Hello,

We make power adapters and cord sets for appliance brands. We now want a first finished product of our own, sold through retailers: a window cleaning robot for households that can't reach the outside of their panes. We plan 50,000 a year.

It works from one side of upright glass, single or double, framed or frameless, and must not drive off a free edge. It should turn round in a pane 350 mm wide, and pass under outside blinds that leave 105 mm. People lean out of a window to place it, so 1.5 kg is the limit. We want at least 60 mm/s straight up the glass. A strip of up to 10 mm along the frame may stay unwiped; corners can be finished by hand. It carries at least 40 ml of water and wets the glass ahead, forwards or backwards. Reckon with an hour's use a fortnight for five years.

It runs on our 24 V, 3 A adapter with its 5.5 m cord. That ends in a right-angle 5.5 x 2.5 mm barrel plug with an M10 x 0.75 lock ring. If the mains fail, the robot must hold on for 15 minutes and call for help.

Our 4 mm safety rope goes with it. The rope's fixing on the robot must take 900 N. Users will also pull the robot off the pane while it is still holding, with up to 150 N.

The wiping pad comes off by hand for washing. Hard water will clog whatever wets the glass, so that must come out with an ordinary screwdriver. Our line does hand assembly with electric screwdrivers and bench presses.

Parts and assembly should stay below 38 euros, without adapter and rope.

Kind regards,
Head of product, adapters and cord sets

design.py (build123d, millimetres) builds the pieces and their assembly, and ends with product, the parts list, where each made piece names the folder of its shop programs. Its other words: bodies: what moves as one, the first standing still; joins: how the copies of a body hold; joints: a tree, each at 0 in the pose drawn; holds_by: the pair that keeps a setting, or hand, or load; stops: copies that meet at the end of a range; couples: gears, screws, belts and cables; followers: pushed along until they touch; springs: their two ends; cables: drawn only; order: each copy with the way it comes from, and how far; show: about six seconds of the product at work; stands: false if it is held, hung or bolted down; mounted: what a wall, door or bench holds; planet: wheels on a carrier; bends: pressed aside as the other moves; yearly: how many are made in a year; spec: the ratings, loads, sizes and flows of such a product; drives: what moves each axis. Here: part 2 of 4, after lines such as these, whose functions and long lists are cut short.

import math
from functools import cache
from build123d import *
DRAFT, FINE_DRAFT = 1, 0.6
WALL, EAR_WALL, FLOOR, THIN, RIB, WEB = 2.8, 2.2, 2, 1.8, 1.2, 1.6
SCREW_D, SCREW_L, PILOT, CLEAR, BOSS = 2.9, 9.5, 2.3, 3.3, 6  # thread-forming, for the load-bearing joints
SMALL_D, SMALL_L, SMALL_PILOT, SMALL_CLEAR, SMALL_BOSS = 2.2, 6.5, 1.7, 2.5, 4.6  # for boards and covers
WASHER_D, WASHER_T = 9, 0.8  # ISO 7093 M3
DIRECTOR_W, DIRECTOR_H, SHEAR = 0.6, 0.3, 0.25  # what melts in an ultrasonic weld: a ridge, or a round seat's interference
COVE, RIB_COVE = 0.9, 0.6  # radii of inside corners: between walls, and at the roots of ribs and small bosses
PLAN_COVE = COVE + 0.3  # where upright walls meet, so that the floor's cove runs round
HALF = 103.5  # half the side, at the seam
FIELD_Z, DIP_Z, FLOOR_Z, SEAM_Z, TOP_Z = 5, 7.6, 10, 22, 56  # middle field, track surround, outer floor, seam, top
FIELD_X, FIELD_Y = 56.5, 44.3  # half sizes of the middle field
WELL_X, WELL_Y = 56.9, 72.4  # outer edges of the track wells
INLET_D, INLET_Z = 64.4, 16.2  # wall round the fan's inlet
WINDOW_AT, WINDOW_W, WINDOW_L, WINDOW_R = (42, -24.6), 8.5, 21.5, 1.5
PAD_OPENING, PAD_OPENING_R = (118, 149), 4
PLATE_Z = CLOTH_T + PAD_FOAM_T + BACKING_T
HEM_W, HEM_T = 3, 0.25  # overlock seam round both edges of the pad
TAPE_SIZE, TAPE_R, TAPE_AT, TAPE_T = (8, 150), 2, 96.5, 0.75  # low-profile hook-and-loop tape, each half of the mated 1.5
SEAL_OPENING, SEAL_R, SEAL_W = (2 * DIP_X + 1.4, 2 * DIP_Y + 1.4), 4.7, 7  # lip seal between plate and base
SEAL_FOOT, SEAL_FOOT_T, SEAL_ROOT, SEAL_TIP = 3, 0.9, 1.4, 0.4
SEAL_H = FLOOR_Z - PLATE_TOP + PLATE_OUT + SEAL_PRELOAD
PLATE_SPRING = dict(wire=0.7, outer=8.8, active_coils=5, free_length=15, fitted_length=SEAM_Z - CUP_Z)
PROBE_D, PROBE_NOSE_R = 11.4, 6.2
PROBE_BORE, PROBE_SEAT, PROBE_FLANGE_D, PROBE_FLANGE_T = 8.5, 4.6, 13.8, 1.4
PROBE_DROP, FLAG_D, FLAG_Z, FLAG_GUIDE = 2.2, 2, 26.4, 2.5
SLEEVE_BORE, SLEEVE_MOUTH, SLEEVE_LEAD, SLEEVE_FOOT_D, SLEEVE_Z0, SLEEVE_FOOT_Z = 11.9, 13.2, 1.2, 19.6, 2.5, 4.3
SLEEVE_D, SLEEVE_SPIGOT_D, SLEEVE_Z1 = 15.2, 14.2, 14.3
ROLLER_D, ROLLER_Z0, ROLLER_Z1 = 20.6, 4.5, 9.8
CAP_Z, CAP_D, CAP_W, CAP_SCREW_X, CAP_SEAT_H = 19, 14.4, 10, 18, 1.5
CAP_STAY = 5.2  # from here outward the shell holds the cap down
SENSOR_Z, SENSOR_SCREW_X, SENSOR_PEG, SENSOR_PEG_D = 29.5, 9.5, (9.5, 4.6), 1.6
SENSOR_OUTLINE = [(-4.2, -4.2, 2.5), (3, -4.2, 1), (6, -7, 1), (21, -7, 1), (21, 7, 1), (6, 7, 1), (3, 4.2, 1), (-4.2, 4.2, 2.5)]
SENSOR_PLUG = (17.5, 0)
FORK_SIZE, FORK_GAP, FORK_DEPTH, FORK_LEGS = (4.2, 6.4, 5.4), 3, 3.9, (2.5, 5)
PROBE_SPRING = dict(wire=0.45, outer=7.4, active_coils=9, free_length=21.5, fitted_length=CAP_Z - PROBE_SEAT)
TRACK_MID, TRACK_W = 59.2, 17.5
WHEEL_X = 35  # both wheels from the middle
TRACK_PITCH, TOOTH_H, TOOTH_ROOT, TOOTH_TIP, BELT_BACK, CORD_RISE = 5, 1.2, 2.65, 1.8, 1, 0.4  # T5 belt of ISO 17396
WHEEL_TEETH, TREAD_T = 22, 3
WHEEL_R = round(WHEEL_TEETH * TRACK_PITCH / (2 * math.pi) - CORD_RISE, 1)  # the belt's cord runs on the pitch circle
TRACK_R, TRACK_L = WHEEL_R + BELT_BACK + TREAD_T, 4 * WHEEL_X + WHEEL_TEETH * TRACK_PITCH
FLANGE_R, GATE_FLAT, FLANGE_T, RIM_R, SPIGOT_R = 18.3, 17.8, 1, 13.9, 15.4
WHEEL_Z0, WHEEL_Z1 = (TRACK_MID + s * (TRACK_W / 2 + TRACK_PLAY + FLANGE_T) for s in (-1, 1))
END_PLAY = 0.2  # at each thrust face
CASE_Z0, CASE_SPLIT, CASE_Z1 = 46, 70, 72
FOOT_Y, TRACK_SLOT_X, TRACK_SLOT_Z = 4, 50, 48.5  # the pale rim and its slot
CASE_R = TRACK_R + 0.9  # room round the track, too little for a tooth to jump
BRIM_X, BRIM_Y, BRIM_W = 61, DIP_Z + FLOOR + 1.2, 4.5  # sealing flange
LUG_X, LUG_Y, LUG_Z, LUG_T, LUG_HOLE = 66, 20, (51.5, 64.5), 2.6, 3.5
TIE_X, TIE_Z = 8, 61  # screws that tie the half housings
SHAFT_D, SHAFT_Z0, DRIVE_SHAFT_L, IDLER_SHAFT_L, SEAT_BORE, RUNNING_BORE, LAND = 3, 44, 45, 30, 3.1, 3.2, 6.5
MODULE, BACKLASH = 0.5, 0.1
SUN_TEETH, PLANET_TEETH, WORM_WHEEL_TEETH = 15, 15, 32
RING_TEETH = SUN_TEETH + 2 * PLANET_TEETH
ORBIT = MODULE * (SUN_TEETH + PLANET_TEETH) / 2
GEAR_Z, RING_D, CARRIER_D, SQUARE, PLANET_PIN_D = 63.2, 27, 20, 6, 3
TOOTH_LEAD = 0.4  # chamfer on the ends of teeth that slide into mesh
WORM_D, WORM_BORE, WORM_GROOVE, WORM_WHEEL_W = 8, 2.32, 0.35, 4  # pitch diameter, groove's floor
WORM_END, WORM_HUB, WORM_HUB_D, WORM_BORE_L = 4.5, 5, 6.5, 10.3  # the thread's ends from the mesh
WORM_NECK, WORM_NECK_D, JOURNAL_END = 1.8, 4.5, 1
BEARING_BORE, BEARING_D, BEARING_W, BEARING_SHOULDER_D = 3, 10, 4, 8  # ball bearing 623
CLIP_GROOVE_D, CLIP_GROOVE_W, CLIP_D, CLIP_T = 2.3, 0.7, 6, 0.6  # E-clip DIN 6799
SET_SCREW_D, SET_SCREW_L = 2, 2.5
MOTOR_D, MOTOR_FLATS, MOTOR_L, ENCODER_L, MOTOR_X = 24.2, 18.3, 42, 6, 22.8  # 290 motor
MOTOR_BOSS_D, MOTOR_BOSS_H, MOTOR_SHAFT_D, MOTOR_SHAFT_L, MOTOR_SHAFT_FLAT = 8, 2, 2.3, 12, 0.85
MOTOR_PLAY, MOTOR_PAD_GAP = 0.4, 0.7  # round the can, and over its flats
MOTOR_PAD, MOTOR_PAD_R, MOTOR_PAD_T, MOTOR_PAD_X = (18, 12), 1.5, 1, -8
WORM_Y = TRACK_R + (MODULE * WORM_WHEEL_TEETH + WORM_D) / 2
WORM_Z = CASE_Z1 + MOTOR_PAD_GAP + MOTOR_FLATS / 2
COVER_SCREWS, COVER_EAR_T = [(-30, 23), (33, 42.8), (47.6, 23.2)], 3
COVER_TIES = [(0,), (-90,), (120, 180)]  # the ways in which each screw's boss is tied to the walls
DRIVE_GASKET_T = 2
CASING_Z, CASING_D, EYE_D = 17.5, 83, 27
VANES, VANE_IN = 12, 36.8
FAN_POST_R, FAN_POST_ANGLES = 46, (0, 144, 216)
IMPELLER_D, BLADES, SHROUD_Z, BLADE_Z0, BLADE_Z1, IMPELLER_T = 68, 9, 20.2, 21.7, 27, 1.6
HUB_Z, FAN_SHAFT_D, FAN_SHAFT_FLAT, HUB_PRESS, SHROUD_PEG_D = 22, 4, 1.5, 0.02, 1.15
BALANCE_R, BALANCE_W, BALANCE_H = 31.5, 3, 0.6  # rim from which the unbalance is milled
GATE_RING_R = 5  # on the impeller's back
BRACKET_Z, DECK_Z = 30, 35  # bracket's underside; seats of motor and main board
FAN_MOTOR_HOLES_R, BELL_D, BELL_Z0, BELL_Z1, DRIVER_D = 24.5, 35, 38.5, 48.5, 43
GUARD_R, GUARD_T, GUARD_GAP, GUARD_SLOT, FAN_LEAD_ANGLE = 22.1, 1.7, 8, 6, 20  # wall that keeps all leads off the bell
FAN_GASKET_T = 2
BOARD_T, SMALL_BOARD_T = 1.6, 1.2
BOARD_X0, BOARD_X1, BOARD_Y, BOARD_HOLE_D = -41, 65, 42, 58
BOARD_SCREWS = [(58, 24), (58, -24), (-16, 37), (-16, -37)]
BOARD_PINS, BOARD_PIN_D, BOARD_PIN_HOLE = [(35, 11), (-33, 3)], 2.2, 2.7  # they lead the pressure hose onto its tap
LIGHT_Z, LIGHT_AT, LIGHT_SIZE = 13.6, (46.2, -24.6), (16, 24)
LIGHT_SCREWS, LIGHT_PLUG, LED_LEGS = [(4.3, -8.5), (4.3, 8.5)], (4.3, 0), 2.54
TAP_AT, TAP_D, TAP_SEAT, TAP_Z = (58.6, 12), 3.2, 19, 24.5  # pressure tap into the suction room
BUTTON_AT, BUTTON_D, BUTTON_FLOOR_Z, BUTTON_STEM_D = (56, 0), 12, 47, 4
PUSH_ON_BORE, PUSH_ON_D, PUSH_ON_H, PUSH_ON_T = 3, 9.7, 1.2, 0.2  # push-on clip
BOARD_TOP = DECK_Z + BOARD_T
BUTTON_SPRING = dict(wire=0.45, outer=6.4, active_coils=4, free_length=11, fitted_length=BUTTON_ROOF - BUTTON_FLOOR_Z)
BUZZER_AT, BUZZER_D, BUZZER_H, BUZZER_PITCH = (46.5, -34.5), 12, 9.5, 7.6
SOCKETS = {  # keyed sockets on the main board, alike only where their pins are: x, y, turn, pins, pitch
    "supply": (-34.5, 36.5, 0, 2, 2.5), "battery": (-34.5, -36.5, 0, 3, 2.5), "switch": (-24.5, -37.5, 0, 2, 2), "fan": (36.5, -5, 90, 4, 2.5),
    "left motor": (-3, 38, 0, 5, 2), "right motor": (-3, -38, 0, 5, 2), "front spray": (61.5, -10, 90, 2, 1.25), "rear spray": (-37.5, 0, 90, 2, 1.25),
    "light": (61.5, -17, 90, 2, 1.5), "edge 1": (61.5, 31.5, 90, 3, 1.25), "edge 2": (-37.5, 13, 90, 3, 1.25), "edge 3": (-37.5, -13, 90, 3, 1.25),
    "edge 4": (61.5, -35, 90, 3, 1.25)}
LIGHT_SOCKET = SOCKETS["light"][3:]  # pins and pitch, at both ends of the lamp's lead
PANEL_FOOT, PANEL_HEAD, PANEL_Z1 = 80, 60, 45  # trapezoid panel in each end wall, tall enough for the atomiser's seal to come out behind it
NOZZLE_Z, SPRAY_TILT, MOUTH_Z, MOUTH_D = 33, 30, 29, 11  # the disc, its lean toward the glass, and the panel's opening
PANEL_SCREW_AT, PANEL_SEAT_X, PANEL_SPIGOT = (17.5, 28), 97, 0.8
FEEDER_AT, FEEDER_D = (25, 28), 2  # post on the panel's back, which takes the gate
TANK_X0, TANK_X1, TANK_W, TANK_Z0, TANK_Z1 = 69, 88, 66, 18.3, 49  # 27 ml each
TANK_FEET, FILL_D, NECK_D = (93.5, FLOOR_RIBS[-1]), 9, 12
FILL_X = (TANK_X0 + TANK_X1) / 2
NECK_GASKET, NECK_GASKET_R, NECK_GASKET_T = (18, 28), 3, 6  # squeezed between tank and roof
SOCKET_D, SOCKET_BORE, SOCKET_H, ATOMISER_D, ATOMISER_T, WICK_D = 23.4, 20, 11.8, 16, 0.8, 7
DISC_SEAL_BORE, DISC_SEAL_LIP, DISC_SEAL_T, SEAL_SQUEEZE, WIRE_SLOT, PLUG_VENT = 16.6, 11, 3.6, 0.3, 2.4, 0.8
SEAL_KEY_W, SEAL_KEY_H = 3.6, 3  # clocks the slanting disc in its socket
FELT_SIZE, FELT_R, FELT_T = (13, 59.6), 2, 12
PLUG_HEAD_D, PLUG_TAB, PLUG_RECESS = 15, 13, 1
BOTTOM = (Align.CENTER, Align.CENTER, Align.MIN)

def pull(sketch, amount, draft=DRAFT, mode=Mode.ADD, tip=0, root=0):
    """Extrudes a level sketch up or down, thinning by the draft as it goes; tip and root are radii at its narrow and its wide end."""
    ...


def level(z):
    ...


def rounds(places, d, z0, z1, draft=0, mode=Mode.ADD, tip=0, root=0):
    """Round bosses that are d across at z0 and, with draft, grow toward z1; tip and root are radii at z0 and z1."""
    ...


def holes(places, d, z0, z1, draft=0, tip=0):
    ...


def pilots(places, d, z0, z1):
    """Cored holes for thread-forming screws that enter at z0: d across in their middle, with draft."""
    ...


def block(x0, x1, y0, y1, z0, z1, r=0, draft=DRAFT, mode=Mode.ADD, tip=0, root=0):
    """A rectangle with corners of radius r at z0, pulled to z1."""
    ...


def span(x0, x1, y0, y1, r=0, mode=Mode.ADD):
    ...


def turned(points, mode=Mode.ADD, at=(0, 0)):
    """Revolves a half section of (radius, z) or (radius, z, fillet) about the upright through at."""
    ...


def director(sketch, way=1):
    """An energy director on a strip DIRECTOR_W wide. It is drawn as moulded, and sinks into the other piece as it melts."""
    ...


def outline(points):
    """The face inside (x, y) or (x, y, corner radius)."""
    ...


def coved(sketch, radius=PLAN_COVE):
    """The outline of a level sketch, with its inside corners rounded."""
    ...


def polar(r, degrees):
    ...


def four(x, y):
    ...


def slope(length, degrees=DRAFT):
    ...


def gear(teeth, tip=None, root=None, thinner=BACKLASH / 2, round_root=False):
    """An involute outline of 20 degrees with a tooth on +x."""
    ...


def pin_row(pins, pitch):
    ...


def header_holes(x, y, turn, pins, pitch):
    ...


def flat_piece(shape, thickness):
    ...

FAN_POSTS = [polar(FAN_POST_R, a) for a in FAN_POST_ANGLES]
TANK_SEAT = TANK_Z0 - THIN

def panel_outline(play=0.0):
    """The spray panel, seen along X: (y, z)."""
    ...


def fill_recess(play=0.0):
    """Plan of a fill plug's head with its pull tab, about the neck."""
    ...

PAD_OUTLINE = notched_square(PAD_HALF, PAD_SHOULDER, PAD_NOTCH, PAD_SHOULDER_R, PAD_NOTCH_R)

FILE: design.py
def hem(edge, inward):
    """The overlock's thread, round an edge of the three layers and over the pile."""
    with BuildPart() as seam:
        with BuildSketch(mode=Mode.PRIVATE) as grown:
            offset(edge, -inward * HEM_T)
        with BuildSketch(mode=Mode.PRIVATE) as shrunk:
            offset(edge, inward * HEM_W)
        for other, top in ((shrunk.sketch, HEM_T / 2), (edge, PLATE_Z)):
            band = grown.sketch - other if inward < 0 else other - grown.sketch
            extrude(Pos(0, 0, -HEM_T / 2) * band, top + HEM_T / 2, dir=(0, 0, 1))
    return seam.part


@cache
def make_outer_hem():
    return hem(outline(PAD_OUTLINE), -1)


@cache
def make_inner_hem():
    return hem(RectangleRounded(*PAD_OPENING, PAD_OPENING_R), 1)


@cache
def make_tape():
    return flat_piece(RectangleRounded(*TAPE_SIZE, TAPE_R), TAPE_T)


@cache
def make_plate_seal():
    """Drawn free. The base bends its thin lip over the plate's whole travel, by 0.7 right out and 3.7 right in, and the outer air presses it on."""
    with BuildPart() as seal:
        with BuildSketch(Plane.XZ) as section:
            with Locations((SEAL_OPENING[0] / 2, 0)):
                Polygon((0, 0), (SEAL_FOOT, 0), (SEAL_FOOT, SEAL_FOOT_T), (SEAL_ROOT, SEAL_FOOT_T), (SEAL_W, SEAL_H - SEAL_TIP), (SEAL_W, SEAL_H), (SEAL_W - 2 * SEAL_TIP, SEAL_H), (0, SEAL_FOOT_T), align=None)
        with BuildSketch(mode=Mode.PRIVATE) as opening:
            RectangleRounded(*SEAL_OPENING, SEAL_R)
        sweep(section.sketch, opening.sketch.wire())
    return seal.part


def coil(wire, outer, fitted_length, **_):
    with BuildPart() as spring:
        rounds([(0, 0)], outer, 0, fitted_length)
        holes([(0, 0)], outer - 2 * wire, 0, fitted_length)
    return spring.part


@cache
def make_plate_spring():
    return coil(**PLATE_SPRING)


@cache
def make_button_spring():
    return coil(**BUTTON_SPRING)


# ---------------------------------------------------------------- corner units

PROBE_FLANGE_Z = SLEEVE_Z1 + PROBE_DROP
PROBE_LIFT = CAP_Z - PROBE_FLANGE_Z - PROBE_FLANGE_T


@cache
def make_corner_sleeve():
    """Guides the probe inside, and carries the roller on its foot. The band over its shoulder is the weld's shear joint."""
    bore, foot, band = SLEEVE_BORE / 2, SLEEVE_FOOT_Z, (SLEEVE_SPIGOT_D + 0.1 + SHEAR) / 2
    with BuildPart() as sleeve:
        turned([(SLEEVE_MOUTH / 2, SLEEVE_Z0), (SLEEVE_FOOT_D / 2 - 0.05, SLEEVE_Z0, 0.9), (SLEEVE_FOOT_D / 2, foot), (SLEEVE_D / 2, foot), (SLEEVE_D / 2 - 0.06, FLOOR_Z),
                (band, FLOOR_Z), (band, FLOOR_Z + 1.2), (SLEEVE_SPIGOT_D / 2, FLOOR_Z + 1.4), (SLEEVE_SPIGOT_D / 2 - 0.05, SLEEVE_Z1), (bore + 0.1, SLEEVE_Z1), (bore, SLEEVE_Z0 + SLEEVE_LEAD)])
    return sleeve.part


@cache
def make_corner_roller():
    bore, r = SLEEVE_D / 2 + 0.15, ROLLER_D / 2
    with BuildPart() as roller:
        middle = (ROLLER_Z0 + ROLLER_Z1) / 2
        turned([(bore + 0.04, ROLLER_Z0), (r - 0.06, ROLLER_Z0, 0.5), (r, middle), (r - 0.06, ROLLER_Z1, 0.5), (bore + 0.04, ROLLER_Z1), (bore, middle)])
    return roller.part


@cache
def make_probe():
    r, top = PROBE_D / 2, PROBE_FLANGE_Z + PROBE_FLANGE_T
    rise = PROBE_NOSE_R - math.sqrt(PROBE_NOSE_R**2 - r**2)
    with BuildPart() as probe:
        with BuildSketch(Plane.XZ):
            with BuildLine():
                RadiusArc((0, 0), (r, rise), -PROBE_NOSE_R)
                Polyline((r, rise), (r + 0.12, PROBE_FLANGE_Z), (PROBE_FLANGE_D / 2, PROBE_FLANGE_Z), (PROBE_FLANGE_D / 2, top), (PROBE_BORE / 2 + 0.13, top), (PROBE_BORE / 2, PROBE_SEAT),
                         (3.1, PROBE_SEAT), (2.4, 2.4), (FLAG_D / 2 + 0.23, 2), (FLAG_D / 2, FLAG_Z - 0.4), (FLAG_D / 2 - 0.3, FLAG_Z), (0, FLAG_Z), (0, 0))
            make_face()
        revolve(axis=Axis.Z)
    return probe.part


@cache
def make_probe_spring():
    return coil(**PROBE_SPRING)


@cache
def make_probe_cap():
    """Spring seat, end stop, guide of the flag and carrier of the edge sensor's board."""
    top = CAP_Z + THIN
    with BuildPart() as cap:
        with BuildSketch(level(CAP_Z)) as plan:
            Circle(CAP_D / 2)
            span(0, CAP_SCREW_X + 3.5, -CAP_W / 2, CAP_W / 2, 3)
            span(SENSOR_PEG[0] - 2.5, SENSOR_PEG[0] + 2.5, 0, SENSOR_PEG[1] + 2, 1.5)
        pull(plan.sketch, THIN)
        rounds([(0, 0)], 5.9, CAP_Z - CAP_SEAT_H, CAP_Z, 5)
        holes([(0, 0)], FLAG_GUIDE, CAP_Z - CAP_SEAT_H, top, DRAFT)
        block(0.4 - CAP_D / 2, 0.4 - CAP_STAY, -1.5, 1.5, top, SEAM_Z, 0.4)
        holes([(CAP_SCREW_X, 0)], SMALL_CLEAR, CAP_Z, top)
        rounds([(SENSOR_SCREW_X, 0)], SMALL_BOSS, SENSOR_Z, top, FINE_DRAFT)
        block(SENSOR_PEG[0] - 1, SENSOR_PEG[0] + 1, 1.5, SENSOR_PEG[1] + 1.2, top, SENSOR_Z, 0.4, FINE_DRAFT)
        rounds([SENSOR_PEG], SENSOR_PEG_D - 0.2, SENSOR_Z + SMALL_BOARD_T + 0.4, SENSOR_Z, DRAFT)
        holes([(SENSOR_SCREW_X, 0)], SMALL_PILOT, SENSOR_Z, top)
    return cap.part


FORK_PINS = four(FORK_LEGS[0] / 2, FORK_LEGS[1] / 2)
LEAD_HOLE = 0.8


@cache
def make_sensor_board():
    with BuildPart() as board:
        extrude(outline(SENSOR_OUTLINE), SMALL_BOARD_T, dir=(0, 0, 1))
        holes([(SENSOR_SCREW_X, 0)], SMALL_CLEAR, 0, SMALL_BOARD_T)
        holes([SENSOR_PEG], SENSOR_PEG_D, 0, SMALL_BOARD_T)
        holes(FORK_PINS, LEAD_HOLE, 0, SMALL_BOARD_T)
        header_holes(*SENSOR_PLUG, -90, 3, 1.25)
    return board.part


# ---------------------------------------------------------------- track drives

AXLES = [(WHEEL_X, TRACK_R), (-WHEEL_X, TRACK_R)]  # drive wheel, idler
TIES = [(TIE_X, TRACK_R), (-TIE_X, TRACK_R)]
PLANETS = [polar(ORBIT, a) for a in (0, 120, 240)]
MOTOR_TAIL = MOTOR_X - MOTOR_L - ENCODER_L
MOTOR_PASSAGES = [(MOTOR_X + MOTOR_PLAY + THIN / 2, THIN + 1, MOTOR_BOSS_D + 0.1), (MOTOR_TAIL - MOTOR_PLAY - THIN / 2, THIN + 1, 4.5)]  # middle, length, bore
BEARING_Z = WORM_END + WORM_NECK  # along the worm, from the mesh
CLIP_Z = BEARING_Z + BEARING_W
WORM_TIP_Z = CLIP_Z + CLIP_GROOVE_W + JOURNAL_END
SADDLE_X0, SADDLE_X1, WORM_ROOM = WHEEL_X + WORM_END + 0.5, WHEEL_X + WORM_TIP_Z + 0.8, BEARING_D / 2 + 0.2
BEARING_SEAT = [((SADDLE_X0 + SADDLE_X1 - 0.5) / 2, SADDLE_X1 - SADDLE_X0 + 0.5, BEARING_SHOULDER_D), (WHEEL_X + BEARING_Z + BEARING_W / 2, BEARING_W + 0.1, BEARING_D)]
SUN_HUB_D = MODULE * (SUN_TEETH + 2)
WORM_LEAD = math.pi * MODULE
WORM_WHEEL_Z0, WORM_WHEEL_Z1 = WORM_Z - WORM_WHEEL_W / 2, WORM_Z + WORM_WHEEL_W / 2
CARRIER_Z = GEAR_Z - 0.2 - THIN
CENTRE = [(0, 0)]


def case_outline():
    """Both half housings at their joint: hood and foot."""
    with BuildSketch() as side:
        with Locations((0, TRACK_R)):
            SlotCenterToCenter(2 * WHEEL_X, 2 * (CASE_R + FLOOR))
        span(-2 * BRIM_X, 2 * BRIM_X, -TRACK_R, BRIM_Y + 1, mode=Mode.SUBTRACT)
        span(-FIELD_X, FIELD_X, FOOT_Y, BRIM_Y + 1)
    return side.sketch


def flange_roots(part, y0, y1, reach, end):
    """Where both faces of a flange, near y0 and y1, meet the housing: within reach of the middle, and short of the flange's end in z."""
    def is_root(edge):
        box = edge.bounding_box()
        return max(-box.min.X, box.max.X) < reach and box.min.Z > end and any(abs(box.min.Y - y) < 0.4 and abs(box.max.Y - y) < 0.4 for y in (y0, y1)) and box.min.Z < CASE_SPLIT - 0.1

    return part.edges().filter_by(is_root)


@cache
def make_track_housing():
    floor = CASE_Z0 + THIN
    with BuildPart() as case:
        pull(Pos(0, 0, CASE_SPLIT) * case_outline(), CASE_Z0 - CASE_SPLIT, FINE_DRAFT)

        # Sealing flange and lugs, coved into the walls
        block(-BRIM_X, BRIM_X, BRIM_Y, BRIM_Y + FLOOR, CASE_SPLIT, CASE_Z0 - BRIM_W, 0, FINE_DRAFT)
        fillet(flange_roots(case, BRIM_Y, BRIM_Y + FLOOR, BRIM_X - 1, CASE_Z0 - 1), COVE)
        block(-LUG_X - 4, LUG_X + 4, LUG_Y, LUG_Y + LUG_T, CASE_SPLIT, CASE_Z0, 0, FINE_DRAFT)
        fillet(flange_roots(case, LUG_Y, LUG_Y + LUG_T, LUG_X, CASE_Z0 - 1), COVE)
        for s in (-1, 1):
            for z in LUG_Z:
                with Locations(Location((s * LUG_X, LUG_Y, z), (90, 0, 0))):
                    Cylinder(LUG_HOLE / 2, 3 * LUG_T, mode=Mode.SUBTRACT)

        # Room for the track, and its slot toward the glass
        with BuildSketch(level(CASE_SPLIT)) as room:
            with Locations((0, TRACK_R)):
                SlotCenterToCenter(2 * WHEEL_X, 2 * CASE_R)
            span(-2 * BRIM_X, 2 * BRIM_X, -TRACK_R, BRIM_Y, mode=Mode.SUBTRACT)
            span(FLOOR - FIELD_X, FIELD_X - FLOOR, FOOT_Y + THIN, BRIM_Y + FLOOR, PLAN_COVE)
        pull(coved(room.sketch, FLOOR), floor - CASE_SPLIT, FINE_DRAFT, Mode.SUBTRACT, COVE)
        block(-TRACK_SLOT_X - 0.1, TRACK_SLOT_X + 0.1, 0, FOOT_Y + 3, CASE_SPLIT, TRACK_SLOT_Z, 0, FINE_DRAFT, Mode.SUBTRACT)

        # Blind seats of the shafts, with thrust faces for the wheels
        rounds(AXLES, 7, SHAFT_Z0 - 1.6, CASE_Z0, DRAFT, root=COVE)
        thrust = WHEEL_Z0 - END_PLAY
        rounds(AXLES, 7, thrust, floor, DRAFT, root=RIB_COVE)
        for axle in AXLES:
            turned([(0, SHAFT_Z0), (SEAT_BORE / 2, SHAFT_Z0), (SEAT_BORE / 2, thrust - 0.4), (SHAFT_D / 2 + 0.4, thrust), (0, thrust)], Mode.SUBTRACT, axle)

        # Towers of the tie screws; their sockets centre the gear housing
        rounds(TIES, 9.6, TIE_Z + 1.2, floor, FINE_DRAFT, root=COVE)
        holes(TIES, 6.2, TIE_Z - FLOOR, CASE_Z0, FINE_DRAFT)
        holes(TIES, CLEAR, TIE_Z - FLOOR, TIE_Z)
        holes(TIES, BOSS + 0.2, TIE_Z, TIE_Z + 1.2, 5)
    return case.part


def worm_box(*rooms, wall=0.0):
    """Plan of the named rooms, grown by wall; only the walls go on round the bearing's saddle."""
    corner, front = PLAN_COVE + wall, MOTOR_X + MOTOR_PLAY + THIN - 3 * wall
    with BuildSketch() as plan:
        if "wheel" in rooms:
            with Locations(AXLES[0]):
                Circle(MODULE * (WORM_WHEEL_TEETH + 2) / 2 + 0.45 + 0.75 * wall)
            span(front, SADDLE_X0 + wall, TRACK_R + 1, WORM_Y + 2, corner)
        if "worm" in rooms:
            span(front, SADDLE_X1 + wall if wall else SADDLE_X0, WORM_Y - WORM_ROOM - wall, WORM_Y + WORM_ROOM + wall, corner)
        if "motor" in rooms:
            grown = MOTOR_PLAY + wall
            span(MOTOR_TAIL - grown, MOTOR_X + grown, WORM_Y - MOTOR_D / 2 - grown, WORM_Y + MOTOR_D / 2 + grown, corner)
    return plan.sketch


def half_bores():
    """In the joint face: one centres the motor's boss, one lets its lead out, and a seat with two shoulders holds the worm's bearing."""
    for x, length, d in MOTOR_PASSAGES + BEARING_SEAT:
        with Locations(Location((x, WORM_Y, WORM_Z), (0, 90, 0))):
            Cylinder(d / 2, length, mode=Mode.SUBTRACT)


@cache
def make_gear_housing():
    with BuildPart() as case:
        with BuildSketch(level(CASE_SPLIT)) as plate:
            add(case_outline())
            span(-BRIM_X, BRIM_X, BRIM_Y, BRIM_Y + FLOOR)
            add(worm_box("motor", "worm", wall=THIN + COVE + 0.2))
            with Locations(COVER_SCREWS[1]):
                Circle(SMALL_BOSS / 2 + COVE + 0.6)
        pull(plan := coved(plate.sketch, COVE), CASE_Z1 - CASE_SPLIT, 0)
        with BuildPart(mode=Mode.PRIVATE) as brim:
            block(-BRIM_X, BRIM_X, BRIM_Y, BRIM_Y + FLOOR, CASE_Z1, CASE_Z1 + BRIM_W, 0, FINE_DRAFT, root=COVE)
            pull(Pos(0, 0, CASE_Z1 - CASE_SPLIT) * plan, BRIM_W, 0, Mode.INTERSECT)
        add(brim.part)

        # Lower half of the motor's cradle and the worm's box, with the cover's bosses tied to them
        with BuildSketch(level(WORM_Z)) as cradle:
            add(worm_box("motor", "worm", "wheel", wall=THIN))
            with Locations(*COVER_SCREWS):
                Circle(SMALL_BOSS / 2 + 0.3)
            with Locations(*[Pos(screw) * Rot(0, 0, turn) for screw, turns in zip(COVER_SCREWS, COVER_TIES) for turn in turns]):
                Rectangle(SMALL_BOSS, SMALL_BOSS + 0.6, align=(Align.MIN, Align.CENTER))
        pull(coved(cradle.sketch), CASE_Z1 - WORM_Z, -FINE_DRAFT, root=COVE)
        rounds(COVER_SCREWS, SMALL_BOSS - 0.6, WORM_Z + 1, WORM_Z, 5)
        pilots(COVER_SCREWS, SMALL_PILOT, WORM_Z + 1, CASE_Z1 + 2)
        for room in (worm_box("motor"), coved(worm_box("worm", "wheel"), RIB_COVE)):
            pull(Pos(0, 0, WORM_Z) * room, CASE_Z1 - WORM_Z, FINE_DRAFT, Mode.SUBTRACT, COVE)
        half_bores()
        block(SADDLE_X0 + 1.5, SADDLE_X1 - 0.3, WORM_Y - 3.2, WORM_Y + 3.2, WORM_Z, CASE_Z1, PLAN_COVE, DRAFT, Mode.SUBTRACT, COVE)  # cores the saddle out; the bearing lies on both flanks

        # Ring gear, which reaches into the drive wheel
        rounds(AXLES[:1], RING_D, GEAR_Z, CASE_SPLIT, FINE_DRAFT, root=RIB_COVE)
        pitch = MODULE * RING_TEETH / 2
        pull(Pos(*AXLES[0], GEAR_Z) * gear(RING_TEETH, pitch + 1.25 * MODULE, pitch - 0.65 * MODULE, -BACKLASH / 2), CASE_SPLIT - GEAR_Z, 0, Mode.SUBTRACT)
        turned([(0, GEAR_Z), (pitch + MODULE, GEAR_Z), (pitch - MODULE, GEAR_Z + 1.5 * TOOTH_LEAD), (0, GEAR_Z + 1.5 * TOOTH_LEAD)], Mode.SUBTRACT, AXLES[0])
        holes(AXLES[:1], SUN_HUB_D + 0.8, CASE_SPLIT, CASE_Z1)

        # Blind seat of the idler's shaft; bosses of the tie screws
        end = SHAFT_Z0 + IDLER_SHAFT_L + 0.3
        rounds(AXLES[1:], 7, end + 1.6, CASE_Z1, DRAFT, root=COVE)
        turned([(0, CASE_SPLIT), (SHAFT_D / 2 + 0.4, CASE_SPLIT), (SEAT_BORE / 2, CASE_SPLIT + 0.4), (SEAT_BORE / 2, end), (0, end)], Mode.SUBTRACT, AXLES[1])
        rounds(TIES, BOSS, TIE_Z, CASE_SPLIT, FINE_DRAFT, root=COVE)
        pilots(TIES, PILOT, TIE_Z, CASE_SPLIT)
    return case.part


@cache
def make_motor_cover():
    motor_top, gear_top, end = WORM_Z + MOTOR_FLATS / 2 + MOTOR_PAD_GAP, WORM_Z + 3.4, SHAFT_Z0 + DRIVE_SHAFT_L + 0.3
    joint, roofs = Pos(0, 0, WORM_Z), {"motor": motor_top, "worm": WORM_Z + WORM_ROOM, "wheel": gear_top}
    with BuildPart() as cover:
        for room, top in roofs.items():
            pull(joint * worm_box(room, wall=THIN), top + THIN - WORM_Z, FINE_DRAFT, tip=COVE + THIN if room == "motor" else 0)
        rounds(COVER_SCREWS, SMALL_BOSS + 2.2, WORM_Z + COVER_EAR_T, WORM_Z, DRAFT)
        for room, top in roofs.items():
            pull(joint * worm_box(room), top - WORM_Z, FINE_DRAFT, Mode.SUBTRACT, COVE)
        half_bores()
        holes(COVER_SCREWS, SMALL_BOSS - 0.4, WORM_Z + 1, WORM_Z, 5)
        holes(COVER_SCREWS, SMALL_CLEAR, WORM_Z, WORM_Z + COVER_EAR_T)

        # Seat of the centre shaft, with a thrust face for the worm wheel
        thrust = WORM_WHEEL_Z1 + END_PLAY
        rounds(AXLES[:1], 7, thrust, gear_top, DRAFT, root=RIB_COVE)
        rounds(AXLES[:1], 7, end + 1.6, gear_top + THIN, DRAFT, root=COVE)
        turned([(0, thrust), (SHAFT_D / 2 + 0.4, thrust), (SEAT_BORE / 2, thrust + 0.4), (SEAT_BORE / 2, end), (0, end)], Mode.SUBTRACT, AXLES[0])

        with BuildSketch(level(motor_top)) as vents:
            with Locations((MOTOR_X - MOTOR_L / 4, WORM_Y)), GridLocations(5, 0, 4, 1):
                SlotOverall(12, 2.2, rotation=90)
        pull(vents.sketch, THIN, 0, Mode.SUBTRACT)
    return cover.part


@cache
def make_motor_pad():
    """One on each flat takes the motor's torque, and lets the can float in its pocket."""
    return flat_piece(RectangleRounded(*MOTOR_PAD, MOTOR_PAD_R), MOTOR_PAD_T)


def flange(z):
    """Keeps the track on its wheel; a flat sinks the gate's scar."""
    with BuildSketch(level(z)) as disc:
        Circle(FLANGE_R)
        span(GATE_FLAT, 2 * FLANGE_R, -FLANGE_R, FLANGE_R, mode=Mode.SUBTRACT)
    pull(disc.sketch, FLANGE_T, 0)


def wheel_rim():
    """Flange, T5 rim and the spigot for the cover, which both wheels share."""
    z0, z1 = WHEEL_Z0 + FLANGE_T, WHEEL_Z1 - FLANGE_T
    root, floor = WHEEL_R - TOOTH_H - 0.1, TOOTH_TIP / 2 + 0.05
    mouth = floor + slope(WHEEL_R + 0.5 - root, 25)
    flange(WHEEL_Z0)
    with BuildSketch(level(z0)) as teeth:
        Circle(WHEEL_R)
        with PolarLocations(0, WHEEL_TEETH, 90):
            Polygon((root, -floor), (WHEEL_R + 0.5, -mouth), (WHEEL_R + 0.5, mouth), (root, floor), align=None, mode=Mode.SUBTRACT)
    pull(teeth.sketch, z1 - z0, FINE_DRAFT)
    turned([(0, z1), (SPIGOT_R, z1), (SPIGOT_R, WHEEL_Z1 - 0.3), (SPIGOT_R - 0.3, WHEEL_Z1), (0, WHEEL_Z1)])


def wheel_web(hub_d, hub_z, count, thick, high):
    """Hub and spokes on the wheel's floor; the pockets between the spokes are rounded in all their corners."""
    floor = WHEEL_Z0 + THIN
    hub = hub_d / 2 + slope(hub_z - floor, FINE_DRAFT)
    with BuildSketch(level(floor)) as pockets:
        Circle(RIM_R)
        Circle(hub, mode=Mode.SUBTRACT)
        with PolarLocations(RIM_R, count):
            Rectangle(2 * RIM_R, thick, mode=Mode.SUBTRACT)
        fillet(pockets.vertices(), COVE)
    pull(pockets.sketch, high, -FINE_DRAFT, Mode.SUBTRACT, COVE - 0.1)
    holes(CENTRE, 2 * (RIM_R + slope(high, FINE_DRAFT)), floor + high, WHEEL_Z1, DRAFT)
    rounds(CENTRE, hub_d, hub_z, floor + high, FINE_DRAFT)


def bearing_bore(z0, land, z1):
    """A plain land between the heights in land, eased with draft toward both ends."""
    holes(CENTRE, RUNNING_BORE, *land)
    for start, end in zip(land, (z0, z1)):
        if abs(end - start) > 0.01:
            holes(CENTRE, RUNNING_BORE, start, end, FINE_DRAFT)


def square_end(play):
    """The carrier's square, which drives the wheel."""
    with BuildSketch(level(CARRIER_Z)) as square:
        RectangleRounded(SQUARE + play, SQUARE + play, 0.6)
    return square.sketch


@cache
def make_drive_wheel():
    with BuildPart() as wheel:
        wheel_rim()
        wheel_web(10.6, CARRIER_Z, 4, RIB + 0.1, 7)
        pull(square_end(0.08), WHEEL_Z0 - CARRIER_Z, FINE_DRAFT, Mode.SUBTRACT)
    return wheel.part


@cache
def make_idler():
    with BuildPart() as wheel:
        wheel_rim()
        thrust = CASE_SPLIT - END_PLAY  # the hub stands proud, and keeps the flange off the wall
        wheel_web(6.6, thrust, 6, RIB + 0.2, 14)
        bearing_bore(WHEEL_Z0, (TRACK_MID - LAND / 2, TRACK_MID + LAND / 2), thrust)
    return wheel.part


@cache
def make_wheel_cover():
    with BuildPart() as ring:
        flange(0)
        holes(CENTRE, 2 * SPIGOT_R - SHEAR, 0, FLANGE_T)  # the weld's shear joint
    return ring.part


def track_stations():
    """A place for each tooth round the track, with x pointing outward from the wheels' line of centres."""
    straight, half = round(2 * WHEEL_X / TRACK_PITCH), WHEEL_TEETH // 2
    side = [Pos(WHEEL_X - k * TRACK_PITCH, 0) * Rot(0, 0, 90) for k in range(straight)]
    side += [Pos(-WHEEL_X, 0) * Rot(0, 0, 90 + k * 180 / half) for k in range(half)]
    return side + [Rot(0, 0, 180) * place for place in side]


@cache
def make_track():
    """A corded T5 belt with a soft cover on its back, as it runs round the wheels."""
    tip, root = WHEEL_R - TOOTH_H, TOOTH_ROOT / 2 + slope(0.2, 20)
    with BuildPart() as track:
        with BuildSketch():
            SlotCenterToCenter(2 * WHEEL_X, 2 * TRACK_R)
            SlotCenterToCenter(2 * WHEEL_X, 2 * WHEEL_R, mode=Mode.SUBTRACT)
            with Locations(*track_stations()):
                Polygon((tip, -TOOTH_TIP / 2), (WHEEL_R + 0.2, -root), (WHEEL_R + 0.2, root), (tip, TOOTH_TIP / 2), align=None)
        extrude(amount=TRACK_W / 2, both=True)
    return track.part


@cache
def make_carrier():
    """The ends of its pins take the drive wheel's outward thrust, inside the greased ring gear."""
    top, nose, end, pin = CARRIER_Z + THIN, WHEEL_Z0 + 0.8, CASE_SPLIT - END_PLAY, PLANET_PIN_D / 2
    with BuildPart() as carrier:
        rounds(CENTRE, CARRIER_D, CARRIER_Z, top)
        pull(square_end(0), nose - CARRIER_Z, FINE_DRAFT)
        pull(Sketch([carrier.faces().sort_by(Axis.Z)[0]]), WHEEL_Z0 - nose, 22)
        for planet in PLANETS:
            turned([(0, top), (pin + 0.02, top), (pin - 0.05, end - 0.4), (pin - 0.35, end), (0, end)], at=planet)
        bearing_bore(WHEEL_Z0, (top - LAND, top), top)
    return carrier.part


PLANET_W = CASE_SPLIT - GEAR_Z - 0.4  # leaves room for the gate's scar


def tooth_lead(teeth, z, way):
    """Chamfers the ends of the teeth at z; the gear lies on the side of way."""
    tip = MODULE * (teeth + 2) / 2
    turned([(tip - 1.8 * MODULE, z), (tip + 1, z), (tip + 1, z + way * TOOTH_LEAD), (tip, z + way * TOOTH_LEAD)], Mode.SUBTRACT)


@cache
def make_planet():
    with BuildPart() as planet:
        pull(gear(PLANET_TEETH), PLANET_W, 0)
        tooth_lead(PLANET_TEETH, 0, 1)
        tooth_lead(PLANET_TEETH, PLANET_W, -1)
        holes(CENTRE, RUNNING_BORE, 0, PLANET_W)
    return planet.part

@cache
def make_worm_wheel():
    """Worm wheel and sun in one. The wheel's teeth are right-handed helices at the worm's lead angle."""
    twist = math.degrees(WORM_WHEEL_W * (MODULE / WORM_D) / (MODULE * WORM_WHEEL_TEETH / 2))
    with BuildPart() as wheel:
        teeth = Pos(0, 0, WORM_WHEEL_Z0) * Rot(0, 0, -twist / 2) * gear(WORM_WHEEL_TEETH, round_root=True).face()
        add(Solid.extrude_linear_with_rotation(teeth, (0, 0, WORM_WHEEL_Z0), (0, 0, WORM_WHEEL_W), twist))
        rounds(CENTRE, SUN_HUB_D + 0.1, CASE_SPLIT + 0.1, WORM_WHEEL_Z0, DRAFT)
        pull(Pos(0, 0, GEAR_Z) * gear(SUN_TEETH), CASE_SPLIT + 0.1 - GEAR_Z, 0)
        tooth_lead(SUN_TEETH, GEAR_Z, 1)
        turned([(3.7, WORM_WHEEL_Z1), (3.9, WORM_WHEEL_Z1 - 2), (5.6, WORM_WHEEL_Z1 - 2), (5.8, WORM_WHEEL_Z1)], Mode.SUBTRACT)
        bearing_bore(GEAR_Z, (WORM_WHEEL_Z1 - LAND, WORM_WHEEL_Z1), WORM_WHEEL_Z1)  # the planets centre the sun
    return wheel.part


WORM_TIP_R, WORM_ROOT_R, WORM_CHAMFER = WORM_D / 2 + MODULE, WORM_D / 2 - 1.25 * MODULE, 0.3
WORM_BACK = -WORM_END - WORM_HUB
SET_SCREW_Z = WORM_BACK + WORM_HUB / 2
WORM_DRILL_POINT = slope(WORM_BORE / 2, 31)


@cache
def make_worm():
    """One start, right-handed, 3.6 degrees of lead: it locks itself. A groove crosses +x at the mesh, z = 0; the hub takes a set screw.
    The ball bearing on its journal, between a shoulder and an E-clip, takes the thrust both ways."""
    bore, c, over, hub, floor = WORM_BORE / 2, WORM_CHAMFER, WORM_TIP_R + 0.1, WORM_HUB_D / 2, WORM_BACK + WORM_BORE_L
    neck, journal, groove = WORM_NECK_D / 2, BEARING_BORE / 2, CLIP_GROOVE_D / 2
    mouth = WORM_GROOVE / 2 + slope(over - WORM_ROOT_R, 20)
    with BuildPart() as one_turn:
        with BuildSketch(Plane.XZ):
            Polygon((WORM_ROOT_R, -WORM_GROOVE / 2), (over, -mouth), (over, mouth), (WORM_ROOT_R, WORM_GROOVE / 2), align=None)
        sweep(path=Edge.make_helix(WORM_LEAD, WORM_LEAD, WORM_D / 2), is_frenet=True)
    with BuildPart() as worm:
        turned([(0, floor + WORM_DRILL_POINT), (bore, floor), (bore, WORM_BACK + c), (bore + c, WORM_BACK), (hub - c, WORM_BACK), (hub, WORM_BACK + c), (hub, -WORM_END), (WORM_TIP_R - c, -WORM_END),
                (WORM_TIP_R, c - WORM_END), (WORM_TIP_R, WORM_END), (neck, WORM_END), (neck, BEARING_Z), (journal, BEARING_Z), (journal, CLIP_Z), (groove, CLIP_Z), (groove, CLIP_Z + CLIP_GROOVE_W),
                (journal, CLIP_Z + CLIP_GROOVE_W), (journal, WORM_TIP_Z - c), (journal - c, WORM_TIP_Z), (0, WORM_TIP_Z)])
        for k in range(-3, 4):
            add(Pos(0, 0, k * WORM_LEAD) * one_turn.part, mode=Mode.SUBTRACT)
        with Locations(Location((0, 0, SET_SCREW_Z), (0, -90, 0))):
            Cylinder(SET_SCREW_D / 2, over, align=BOTTOM, mode=Mode.SUBTRACT)
    return worm.part


DRIVE_GASKET = (2 * BRIM_X, CASE_Z1 - CASE_Z0 + 2 * BRIM_W)
DRIVE_GASKET_OPENING = (2 * WELL_X, CASE_Z1 - CASE_Z0 + 0.8)


@cache
def make_drive_gasket():
    with BuildSketch() as frame:
        RectangleRounded(*DRIVE_GASKET, 2)
        RectangleRounded(*DRIVE_GASKET_OPENING, 0.5, mode=Mode.SUBTRACT)
    return flat_piece(frame.sketch, DRIVE_GASKET_T)


# ---------------------------------------------------------------- suction fan

FAN_MOTOR_ANGLES = (60, 180, 300)
FAN_MOTOR_SCREWS = [polar(FAN_MOTOR_HOLES_R, a) for a in FAN_MOTOR_ANGLES]
BRACKET_TOP = BRACKET_Z + FLOOR
FAN_GASKET = (INLET_D + 8, INLET_D)


def blade(r0, r1, sweep_back, thick):
    """A curved vane from r0 to r1, swept back by so many degrees."""
    with BuildSketch() as vane:
        SlotArc(Edge.make_three_point_arc(polar(r0, 0), polar((r0 + r1) / 2, -0.6 * sweep_back), polar(r1, -sweep_back)), thick)
    return vane.sketch


@cache
def make_fan_casing():
    """Inlet plate with a ring of diffuser vanes; the air leaves between them into the shell."""
    top = CASING_Z + THIN
    with BuildPart() as casing:
        with BuildSketch(level(CASING_Z)) as plan:
            Circle(CASING_D / 2)
            with Locations(*[Rot(0, 0, a) * Pos(FAN_POST_R - 4, 0) for a in FAN_POST_ANGLES]):
                SlotCenterToCenter(8, BOSS + 1.4)
        pull(plan.sketch, THIN)
        turned([(INLET_D / 2 - 1.7, CASING_Z), (INLET_D / 2 - 1.6, INLET_Z - 1.2), (INLET_D / 2 - 0.4, INLET_Z - 1.2), (INLET_D / 2 - 0.1, CASING_Z)])
        rounds(CENTRE, EYE_D + 2.6, SHROUD_Z + 1, top, DRAFT)
        turned([(0, CASING_Z), (EYE_D / 2 + 1.2, CASING_Z), (EYE_D / 2 + 0.05, CASING_Z + 1.2), (EYE_D / 2, SHROUD_Z + 1), (0, SHROUD_Z + 1)], Mode.SUBTRACT)
        with BuildSketch(level(top)) as vanes:
            with PolarLocations(0, VANES, 6):
                add(blade(VANE_IN, CASING_D / 2 - 1.1, -17, 1.4))
        pull(vanes.sketch, BRACKET_Z - top, FINE_DRAFT)
        rounds(FAN_POSTS, BOSS + 0.6, BRACKET_Z, top, FINE_DRAFT)
        holes(FAN_POSTS, CLEAR, CASING_Z, BRACKET_Z, FINE_DRAFT)
    return casing.part


@cache
def make_fan_bracket():
    """Lid of the fan; it carries the motor, a guard round the motor's bell, and the main board."""
    with BuildPart() as bracket:
        with BuildSketch(level(BRACKET_Z)) as plan:
            Circle(CASING_D / 2)
            for x, y in FAN_POSTS[1:] + BOARD_SCREWS + [BUTTON_AT]:
                with Locations(Rot(0, 0, math.degrees(math.atan2(y, x))) * Pos(math.hypot(x, y) / 2, 0)):
                    SlotCenterToCenter(math.hypot(x, y), 9)
        pull(coved(plan.sketch, FLOOR), FLOOR)
        spigot = VANE_IN - 0.75
        turned([(spigot - 1.3, BRACKET_Z), (spigot - 1.25, BRACKET_Z - 1.2), (spigot - 0.2, BRACKET_Z - 1.2), (spigot, BRACKET_Z)])
        with BuildSketch(level(BRACKET_TOP)) as ribs:
            for x, y in BOARD_SCREWS[:2]:
                with Locations(Rot(0, 0, math.degrees(math.atan2(y, x))) * Pos((math.hypot(x, y) + 10) / 2, 0)):
                    Rectangle(math.hypot(x, y) - 10, 1.4)
        pull(ribs.sketch, 1)
        rounds(CENTRE, 15, DECK_Z, BRACKET_TOP, DRAFT, root=COVE)
        holes(CENTRE, 12.1, BRACKET_Z, DECK_Z, FINE_DRAFT)
        rounds(FAN_MOTOR_SCREWS + BOARD_SCREWS, SMALL_BOSS, DECK_Z, BRACKET_TOP, DRAFT, root=RIB_COVE)
        holes(FAN_MOTOR_SCREWS + BOARD_SCREWS, SMALL_PILOT, BRACKET_Z, DECK_Z)
        with BuildSketch(level(BRACKET_TOP)) as guard:
            Circle(GUARD_R + GUARD_T)
            Circle(GUARD_R, mode=Mode.SUBTRACT)
            for angle, gap in [*((a, GUARD_GAP) for a in FAN_MOTOR_ANGLES), (FAN_LEAD_ANGLE - 3, GUARD_SLOT)]:
                with Locations(Rot(0, 0, angle) * Pos(GUARD_R, 0)):
                    Rectangle(4 * GUARD_T, gap, mode=Mode.SUBTRACT)
        pull(guard.sketch, BELL_Z1 - BRACKET_TOP, FINE_DRAFT, root=COVE)
        for pin in BOARD_PINS:
            r, tip = BOARD_PIN_D / 2, BOARD_TOP + TAP_Z - TAP_SEAT
            rounds([pin], BOARD_PIN_D, tip - 1, BRACKET_TOP, FINE_DRAFT, root=RIB_COVE)
            turned([(0, tip - 1), (r, tip - 1), (r - 0.5, tip), (0, tip)], at=pin)
        rounds([BUTTON_AT], 2.5, DECK_Z, BRACKET_TOP, DRAFT, root=RIB_COVE)
        holes(FAN_POSTS, CLEAR + 0.2, BRACKET_Z, BRACKET_TOP)
    return bracket.part


def fan_shaft_section(play=0.0):
    with BuildSketch() as section:
        Circle(FAN_SHAFT_D / 2 + play)
        span(FAN_SHAFT_FLAT + play, FAN_SHAFT_D, -FAN_SHAFT_D, FAN_SHAFT_D, mode=Mode.SUBTRACT)
    return section.sketch


@cache
def make_impeller():
    """Pressed on the shaft; three taper pegs centre the shroud without play. The rim on its back is the stock for balancing."""
    top, vane = BLADE_Z1 + IMPELLER_T, (EYE_D / 2 + 1.5, IMPELLER_D / 2 - 0.9, 55)
    inner, outer = BALANCE_R - BALANCE_W / 2, BALANCE_R + BALANCE_W / 2
    with BuildPart() as impeller:
        turned([(0, HUB_Z), (3.7, HUB_Z), (4.1, BLADE_Z1 - 1), (5.2, BLADE_Z1), (IMPELLER_D / 2, BLADE_Z1), (IMPELLER_D / 2, top), (outer, top), (outer - 0.2, top + BALANCE_H),
                (inner + 0.2, top + BALANCE_H), (inner, top), (GATE_RING_R + 1.5, top), (GATE_RING_R + 1.3, top + BALANCE_H), (GATE_RING_R - 1.3, top + BALANCE_H), (GATE_RING_R - 1.5, top), (0, top)])
        with BuildSketch(level(BLADE_Z1)) as blades:
            with PolarLocations(0, BLADES):
                add(blade(*vane, 1.3))
        pull(blades.sketch, BLADE_Z0 - BLADE_Z1, FINE_DRAFT, root=IMPELLER_T / 2)
        turned([(IMPELLER_D / 2, BLADE_Z0), (IMPELLER_D, BLADE_Z0), (IMPELLER_D, top), (IMPELLER_D / 2, top)], Mode.SUBTRACT)  # the blades' coves end at the rim
        with BuildSketch(level(BLADE_Z0)) as seams:
            with PolarLocations(0, BLADES):
                add(blade(*vane, DIRECTOR_W))
        director(seams.sketch, -1)
        pull(Pos(0, 0, HUB_Z) * fan_shaft_section(-HUB_PRESS / 2), top - HUB_Z, 0, Mode.SUBTRACT)
        turned([(0, top), (FAN_SHAFT_D / 2 + 0.3, top), (FAN_SHAFT_FLAT - 0.2, top - 0.8), (0, top - 0.8)], Mode.SUBTRACT)
        rounds(SHROUD_PEGS, SHROUD_PEG_D, BLADE_Z0, BLADE_Z0 - 1.2, -3)
    return impeller.part


SHROUD_PEGS = [polar((EYE_D / 2 + IMPELLER_D / 2 + 0.6) / 2, a - 0.6 * 55) for a in (0, 120, 240)]


@cache
def make_impeller_shroud():
    """Welded to the blades on three pegs; its eye runs round the casing's lip."""
    with BuildPart() as shroud:
        turned([(EYE_D / 2 + 1.9, SHROUD_Z), (IMPELLER_D / 2, SHROUD_Z), (IMPELLER_D / 2, BLADE_Z0), (EYE_D / 2 + 2.3, BLADE_Z0), (EYE_D / 2 + 1.9, BLADE_Z0 - 0.4)])
        holes(SHROUD_PEGS, SHROUD_PEG_D, BLADE_Z0, SHROUD_Z, -3)
    return shroud.part


@cache
def make_fan_gasket():
    with BuildSketch() as ring:
        Circle(FAN_GASKET[0] / 2)
        Circle(FAN_GASKET[1] / 2, mode=Mode.SUBTRACT)
    return flat_piece(ring.sketch, FAN_GASKET_T)


# ---------------------------------------------------------------- spray; the panel, seal and disc have z along the robot's X

PANEL_X = HALF - 0.1
PANEL_SCREWS = [(s * PANEL_SCREW_AT[0], PANEL_SCREW_AT[1]) for s in (-1, 1)]
DISC = Pos(0, 0, SOCKET_H / 2) * Rot(SPRAY_TILT, 0, 0)  # the atomiser's middle plane in its seal: the mist meets the glass 50 ahead of the pad
NECK_Z = TOP_Z - PLUG_RECESS


def tank_room(top, inset=0.0):
    block(TANK_X0 + THIN + inset, TANK_X1 - THIN + 0.3 - inset, THIN + inset - TANK_W / 2, TANK_W / 2 - THIN - inset, TANK_Z0, top, 2.2 - inset / 2,
          mode=Mode.SUBTRACT, tip=COVE)


@cache
def make_tank():
    """Open toward its floor; a side core forms the front with the atomiser's socket and the panel's bosses."""
    front, reach = Plane.YZ.offset(TANK_X1), PANEL_SEAT_X - TANK_X1
    with BuildPart() as tank:
        block(TANK_X0, TANK_X1 + 5, -TANK_W / 2, TANK_W / 2, TANK_Z0, TANK_Z1, 4)
        fillet(tank.faces().sort_by(Axis.Z)[-1].edges(), 0.8)
        split(bisect_by=front, keep=Keep.BOTTOM)
        tank_room(TANK_Z1 - THIN)
        rounds([(FILL_X, 0)], NECK_D, NECK_Z, TANK_Z1, FINE_DRAFT, root=RIB_COVE)
        holes([(FILL_X, 0)], FILL_D, NECK_Z, TANK_Z1 - THIN, FINE_DRAFT)
        with Locations(front.location * Pos(0, NOZZLE_Z)):
            rounds(CENTRE, SOCKET_D - 2 * slope(SOCKET_H, FINE_DRAFT), SOCKET_H, 0, FINE_DRAFT, root=COVE)
            holes(CENTRE, SOCKET_BORE - slope(SOCKET_H, FINE_DRAFT), 0, SOCKET_H, FINE_DRAFT, RIB_COVE)
            Cylinder(WICK_D / 2, 3 * THIN, mode=Mode.SUBTRACT)
        with Locations(front.location * Pos(-SOCKET_D / 2, NOZZLE_Z, SOCKET_H - 4)):
            Box(5, WIRE_SLOT, SOCKET_H, align=BOTTOM, mode=Mode.SUBTRACT)
        with Locations(front.location * Pos(SOCKET_D / 2, NOZZLE_Z, SOCKET_H - SEAL_KEY_H - 0.2)):
            Box(5, SEAL_KEY_W, SOCKET_H, align=BOTTOM, mode=Mode.SUBTRACT)
        with Locations(*[front.location * Pos(*at) for at in PANEL_SCREWS]):
            rounds(CENTRE, SMALL_BOSS, reach, 0, FINE_DRAFT, root=RIB_COVE)
            Cone(SMALL_PILOT / 2 - 0.07, SMALL_PILOT / 2 + 0.03, reach, align=BOTTOM, mode=Mode.SUBTRACT)
    return tank.part


@cache
def make_tank_floor():
    with BuildPart() as floor:
        with BuildSketch(level(TANK_Z0)) as plan:
            span(TANK_X0, TANK_X1, -TANK_W / 2, TANK_W / 2, 1.5)
            with Locations(*[(TANK_FEET[0] - 4, s * TANK_FEET[1]) for s in (-1, 1)]):
                SlotCenterToCenter(8, 7)
        pull(plan.sketch, -THIN)
        with BuildSketch(level(TANK_Z0)) as seam:
            for inset, mode in ((0.45, Mode.ADD), (0.45 + DIRECTOR_W, Mode.SUBTRACT)):
                span(TANK_X0 + inset, TANK_X1 - inset, inset - TANK_W / 2, TANK_W / 2 - inset, 4 - inset, mode)
        director(seam.sketch)
        block(TANK_X0 + THIN + 0.1, TANK_X1 - THIN + 0.2, THIN + 0.1 - TANK_W / 2, TANK_W / 2 - THIN - 0.1, TANK_Z0, TANK_Z0 + 1.5, 2.1, 3)  # centres the tank for welding
        block(TANK_X0 + THIN + 1.3, TANK_X1 - THIN - 1, THIN + 1.3 - TANK_W / 2, TANK_W / 2 - THIN - 1.3, TANK_Z0 + 1.5, TANK_Z0, 1, mode=Mode.SUBTRACT)
        holes([(TANK_FEET[0], s * TANK_FEET[1]) for s in (-1, 1)], SMALL_CLEAR + 0.2, TANK_SEAT, TANK_Z0)
    return floor.part


@cache
def make_tank_felt():
    """Lines the floor and touches the wick, so that it draws from whichever corner is lowest."""
    return flat_piece(RectangleRounded(*FELT_SIZE, FELT_R), FELT_T)


@cache
def make_spray_panel():
    """Closes the shell's notch; its rib keeps the atomiser's seal in the tank."""
    back, press, seat = PANEL_X - FLOOR, TANK_X1 + SOCKET_H, PANEL_SEAT_X - PANEL_SPIGOT
    with BuildPart() as panel:
        pull(Pos(0, 0, back) * outline(panel_outline()), FLOOR)
        with BuildSketch(level(back)) as rib:
            with Locations((0, NOZZLE_Z)):
                Circle(SOCKET_BORE / 2)
                Circle(DISC_SEAL_BORE / 2, mode=Mode.SUBTRACT)
            span(-SOCKET_D, SOCKET_D, MOUTH_Z - 2, PANEL_Z1 - 0.5, mode=Mode.INTERSECT)
        pull(rib.sketch, press - back)
        turned([(0, back), (MOUTH_D / 2, back), (MOUTH_D / 2 + 0.05, PANEL_X - 0.4), (MOUTH_D / 2 + 0.45, PANEL_X), (0, PANEL_X)], Mode.SUBTRACT, (0, MOUTH_Z))
        rounds(PANEL_SCREWS, SMALL_BOSS + 2.8, seat, back, DRAFT)
        rounds([FEEDER_AT], FEEDER_D, seat, back, FINE_DRAFT)
        holes(PANEL_SCREWS, SMALL_BOSS + 0.2, PANEL_SEAT_X, seat, 10)
        holes(PANEL_SCREWS, SMALL_BOSS + 0.2, PANEL_SEAT_X + FLOOR, PANEL_X, DRAFT)
        holes(PANEL_SCREWS, SMALL_CLEAR, PANEL_SEAT_X, PANEL_SEAT_X + FLOOR)
    return panel.part


@cache
def make_atomiser_seal():
    """A sleeve that is squeezed in the tank's socket, with a slanting wall in whose groove the disc sits."""
    r, bore = SOCKET_BORE / 2 + SEAL_SQUEEZE, DISC_SEAL_BORE / 2
    with BuildPart() as seal:
        with Locations(DISC):
            Box(2 * SOCKET_D, 2 * SOCKET_D, DISC_SEAL_T)
        rounds(CENTRE, SOCKET_BORE - 1.4, 0, SOCKET_H, mode=Mode.INTERSECT)
        turned([(bore, 0), (r - 0.6, 0), (r, 1), (r, SOCKET_H), (bore, SOCKET_H)])
        block(r - 1, SOCKET_D / 2, -SEAL_KEY_W / 2, SEAL_KEY_W / 2, SOCKET_H, SOCKET_H - SEAL_KEY_H, 0, 3)
        holes(CENTRE, DISC_SEAL_LIP, 0, SOCKET_H)
        with Locations(DISC):
            Cylinder(ATOMISER_D / 2, ATOMISER_T, mode=Mode.SUBTRACT)
        block(-r - 1, 0, -WIRE_SLOT / 2, WIRE_SLOT / 2, (SOCKET_H + ATOMISER_T) / 2, SOCKET_H, 0, 0, Mode.SUBTRACT)  # the wires leave on the dry side
    return seal.part


@cache
def make_neck_gasket():
    """Seals the neck to the roof, so that water spilt in filling stays outside."""
    with BuildSketch() as ring:
        RectangleRounded(*NECK_GASKET, NECK_GASKET_R)
        Circle(NECK_D / 2, mode=Mode.SUBTRACT)
    return flat_piece(ring.sketch, NECK_GASKET_T)


@cache
def make_fill_plug():
    """Its hollow stem is squeezed in the tank's neck; a pinhole lets air follow the water."""
    r = FILL_D / 2 + 0.25
    with BuildPart() as plug:
        pull(fill_recess(), 1.6, 3)
        turned([(r - 1.6, 0), (r, 0), (r, -5), (r - 0.7, -6), (r - 1.5, -6)])
        holes(CENTRE, PLUG_VENT, 0, 1.6)
    return plug.part


# ---------------------------------------------------------------- boards


@cache
def make_main_board():
    with BuildPart() as board:
        block(BOARD_X0, BOARD_X1, -BOARD_Y, BOARD_Y, 0, BOARD_T, 3, 0)
        holes(CENTRE, BOARD_HOLE_D, 0, BOARD_T)
        holes(BOARD_SCREWS, SMALL_CLEAR + 0.2, 0, BOARD_T)
        holes(BOARD_PINS, BOARD_PIN_HOLE, 0, BOARD_T)
        holes([(BUZZER_AT[0] + along, BUZZER_AT[1]) for along, _ in pin_row(2, BUZZER_PITCH)], LEAD_HOLE, 0, BOARD_T)
        for socket in SOCKETS.values():
            header_holes(*socket)
    return board.part


LED_AT = (WINDOW_AT[0] - LIGHT_AT[0], 0)
LED_PINS = [(LED_AT[0], s * LED_LEGS / 2) for s in (-1, 1)]


@cache
def make_light_board():
    with BuildPart() as board:
        block(-LIGHT_SIZE[0] / 2, LIGHT_SIZE[0] / 2, -LIGHT_SIZE[1] / 2, LIGHT_SIZE[1] / 2, 0, SMALL_BOARD_T, 1.5, 0)
        holes(LIGHT_SCREWS, SMALL_CLEAR, 0, SMALL_BOARD_T)
        holes(LED_PINS, LEAD_HOLE, 0, SMALL_BOARD_T)
        header_holes(*LIGHT_PLUG, -90, *LIGHT_SOCKET)
    return board.part


# ---------------------------------------------------------------- bought parts


@cache
def make_screw(d, length):
    """Pan head, cross recess, thread-forming."""
    head, high = 0.95 * d, 0.83 * d
    with BuildPart() as screw:
        turned([(0, -length), (0.1 * d, -length), (d / 2, 0.8 * d - length), (d / 2, 0), (head, 0), (head, 0.55 * high), (0.65 * head, high), (0, high)])
        with Locations((0, 0, high)):
            Box(d, 0.22 * d, high, mode=Mode.SUBTRACT)
            Box(0.22 * d, d, high, mode=Mode.SUBTRACT)
    return screw.part


@cache
def make_set_screw():
    with BuildPart() as screw:
        turned([(0, -SET_SCREW_L), (0.75, -SET_SCREW_L), (SET_SCREW_D / 2, 0.25 - SET_SCREW_L), (SET_SCREW_D / 2, 0), (0, 0)])
        with BuildSketch():
            RegularPolygon(0.45, 6, major_radius=False)
        extrude(amount=-1, mode=Mode.SUBTRACT)
    return screw.part


@cache
def make_washer():
    with BuildPart() as washer:
        rounds(CENTRE, WASHER_D, 0, WASHER_T)
        holes(CENTRE, 3.2, 0, WASHER_T)
    return washer.part


@cache
def make_shaft(length):
    with BuildPart() as shaft:
        rounds(CENTRE, SHAFT_D, 0, length)
        chamfer(shaft.edges().filter_by(GeomType.CIRCLE), 0.3)
    return shaft.part


@cache
def make_bearing_inner_ring():
    with BuildPart() as ring:
        rounds(CENTRE, 5.2, 0, BEARING_W)
        holes(CENTRE, BEARING_BORE, 0, BEARING_W)
    return ring.part


@cache
def make_bearing_outer_ring():
    """With the balls and both shields."""
    r, rim = BEARING_D / 2, BEARING_SHOULDER_D / 2
    with BuildPart() as ring:
        turned([(2.65, 0.3), (rim, 0.3), (rim, 0), (r, 0, 0.15), (r, BEARING_W, 0.15), (rim, BEARING_W), (rim, BEARING_W - 0.3), (2.65, BEARING_W - 0.3)])
    return ring.part


@cache
def make_e_clip():
    """Open toward +x."""
    with BuildSketch() as clip:
        Circle(CLIP_D / 2)
        Circle(CLIP_GROOVE_D / 2, mode=Mode.SUBTRACT)
        Polygon((0, 0.97), (0.6, 0.97), (CLIP_D / 2, 1.4), (CLIP_D / 2, -1.4), (0.6, -0.97), (0, -0.97), align=None, mode=Mode.SUBTRACT)
    return flat_piece(clip.sketch, CLIP_T)


@cache
def make_push_on_clip():
    """Its rim lies under z = 0, and its four teeth bite the stem."""
    bite, rim, r = PUSH_ON_BORE / 2 - 0.02, 3.3, PUSH_ON_D / 2
    with BuildPart() as clip:
        turned([(bite, PUSH_ON_T - PUSH_ON_H), (rim, 0), (r, 0), (r, -PUSH_ON_T), (rim, -PUSH_ON_T), (bite, -PUSH_ON_H)])
        with PolarLocations(0, 2, 0, 180):
            Box(2 * rim, 0.4, 3 * PUSH_ON_H, mode=Mode.SUBTRACT)
    return clip.part
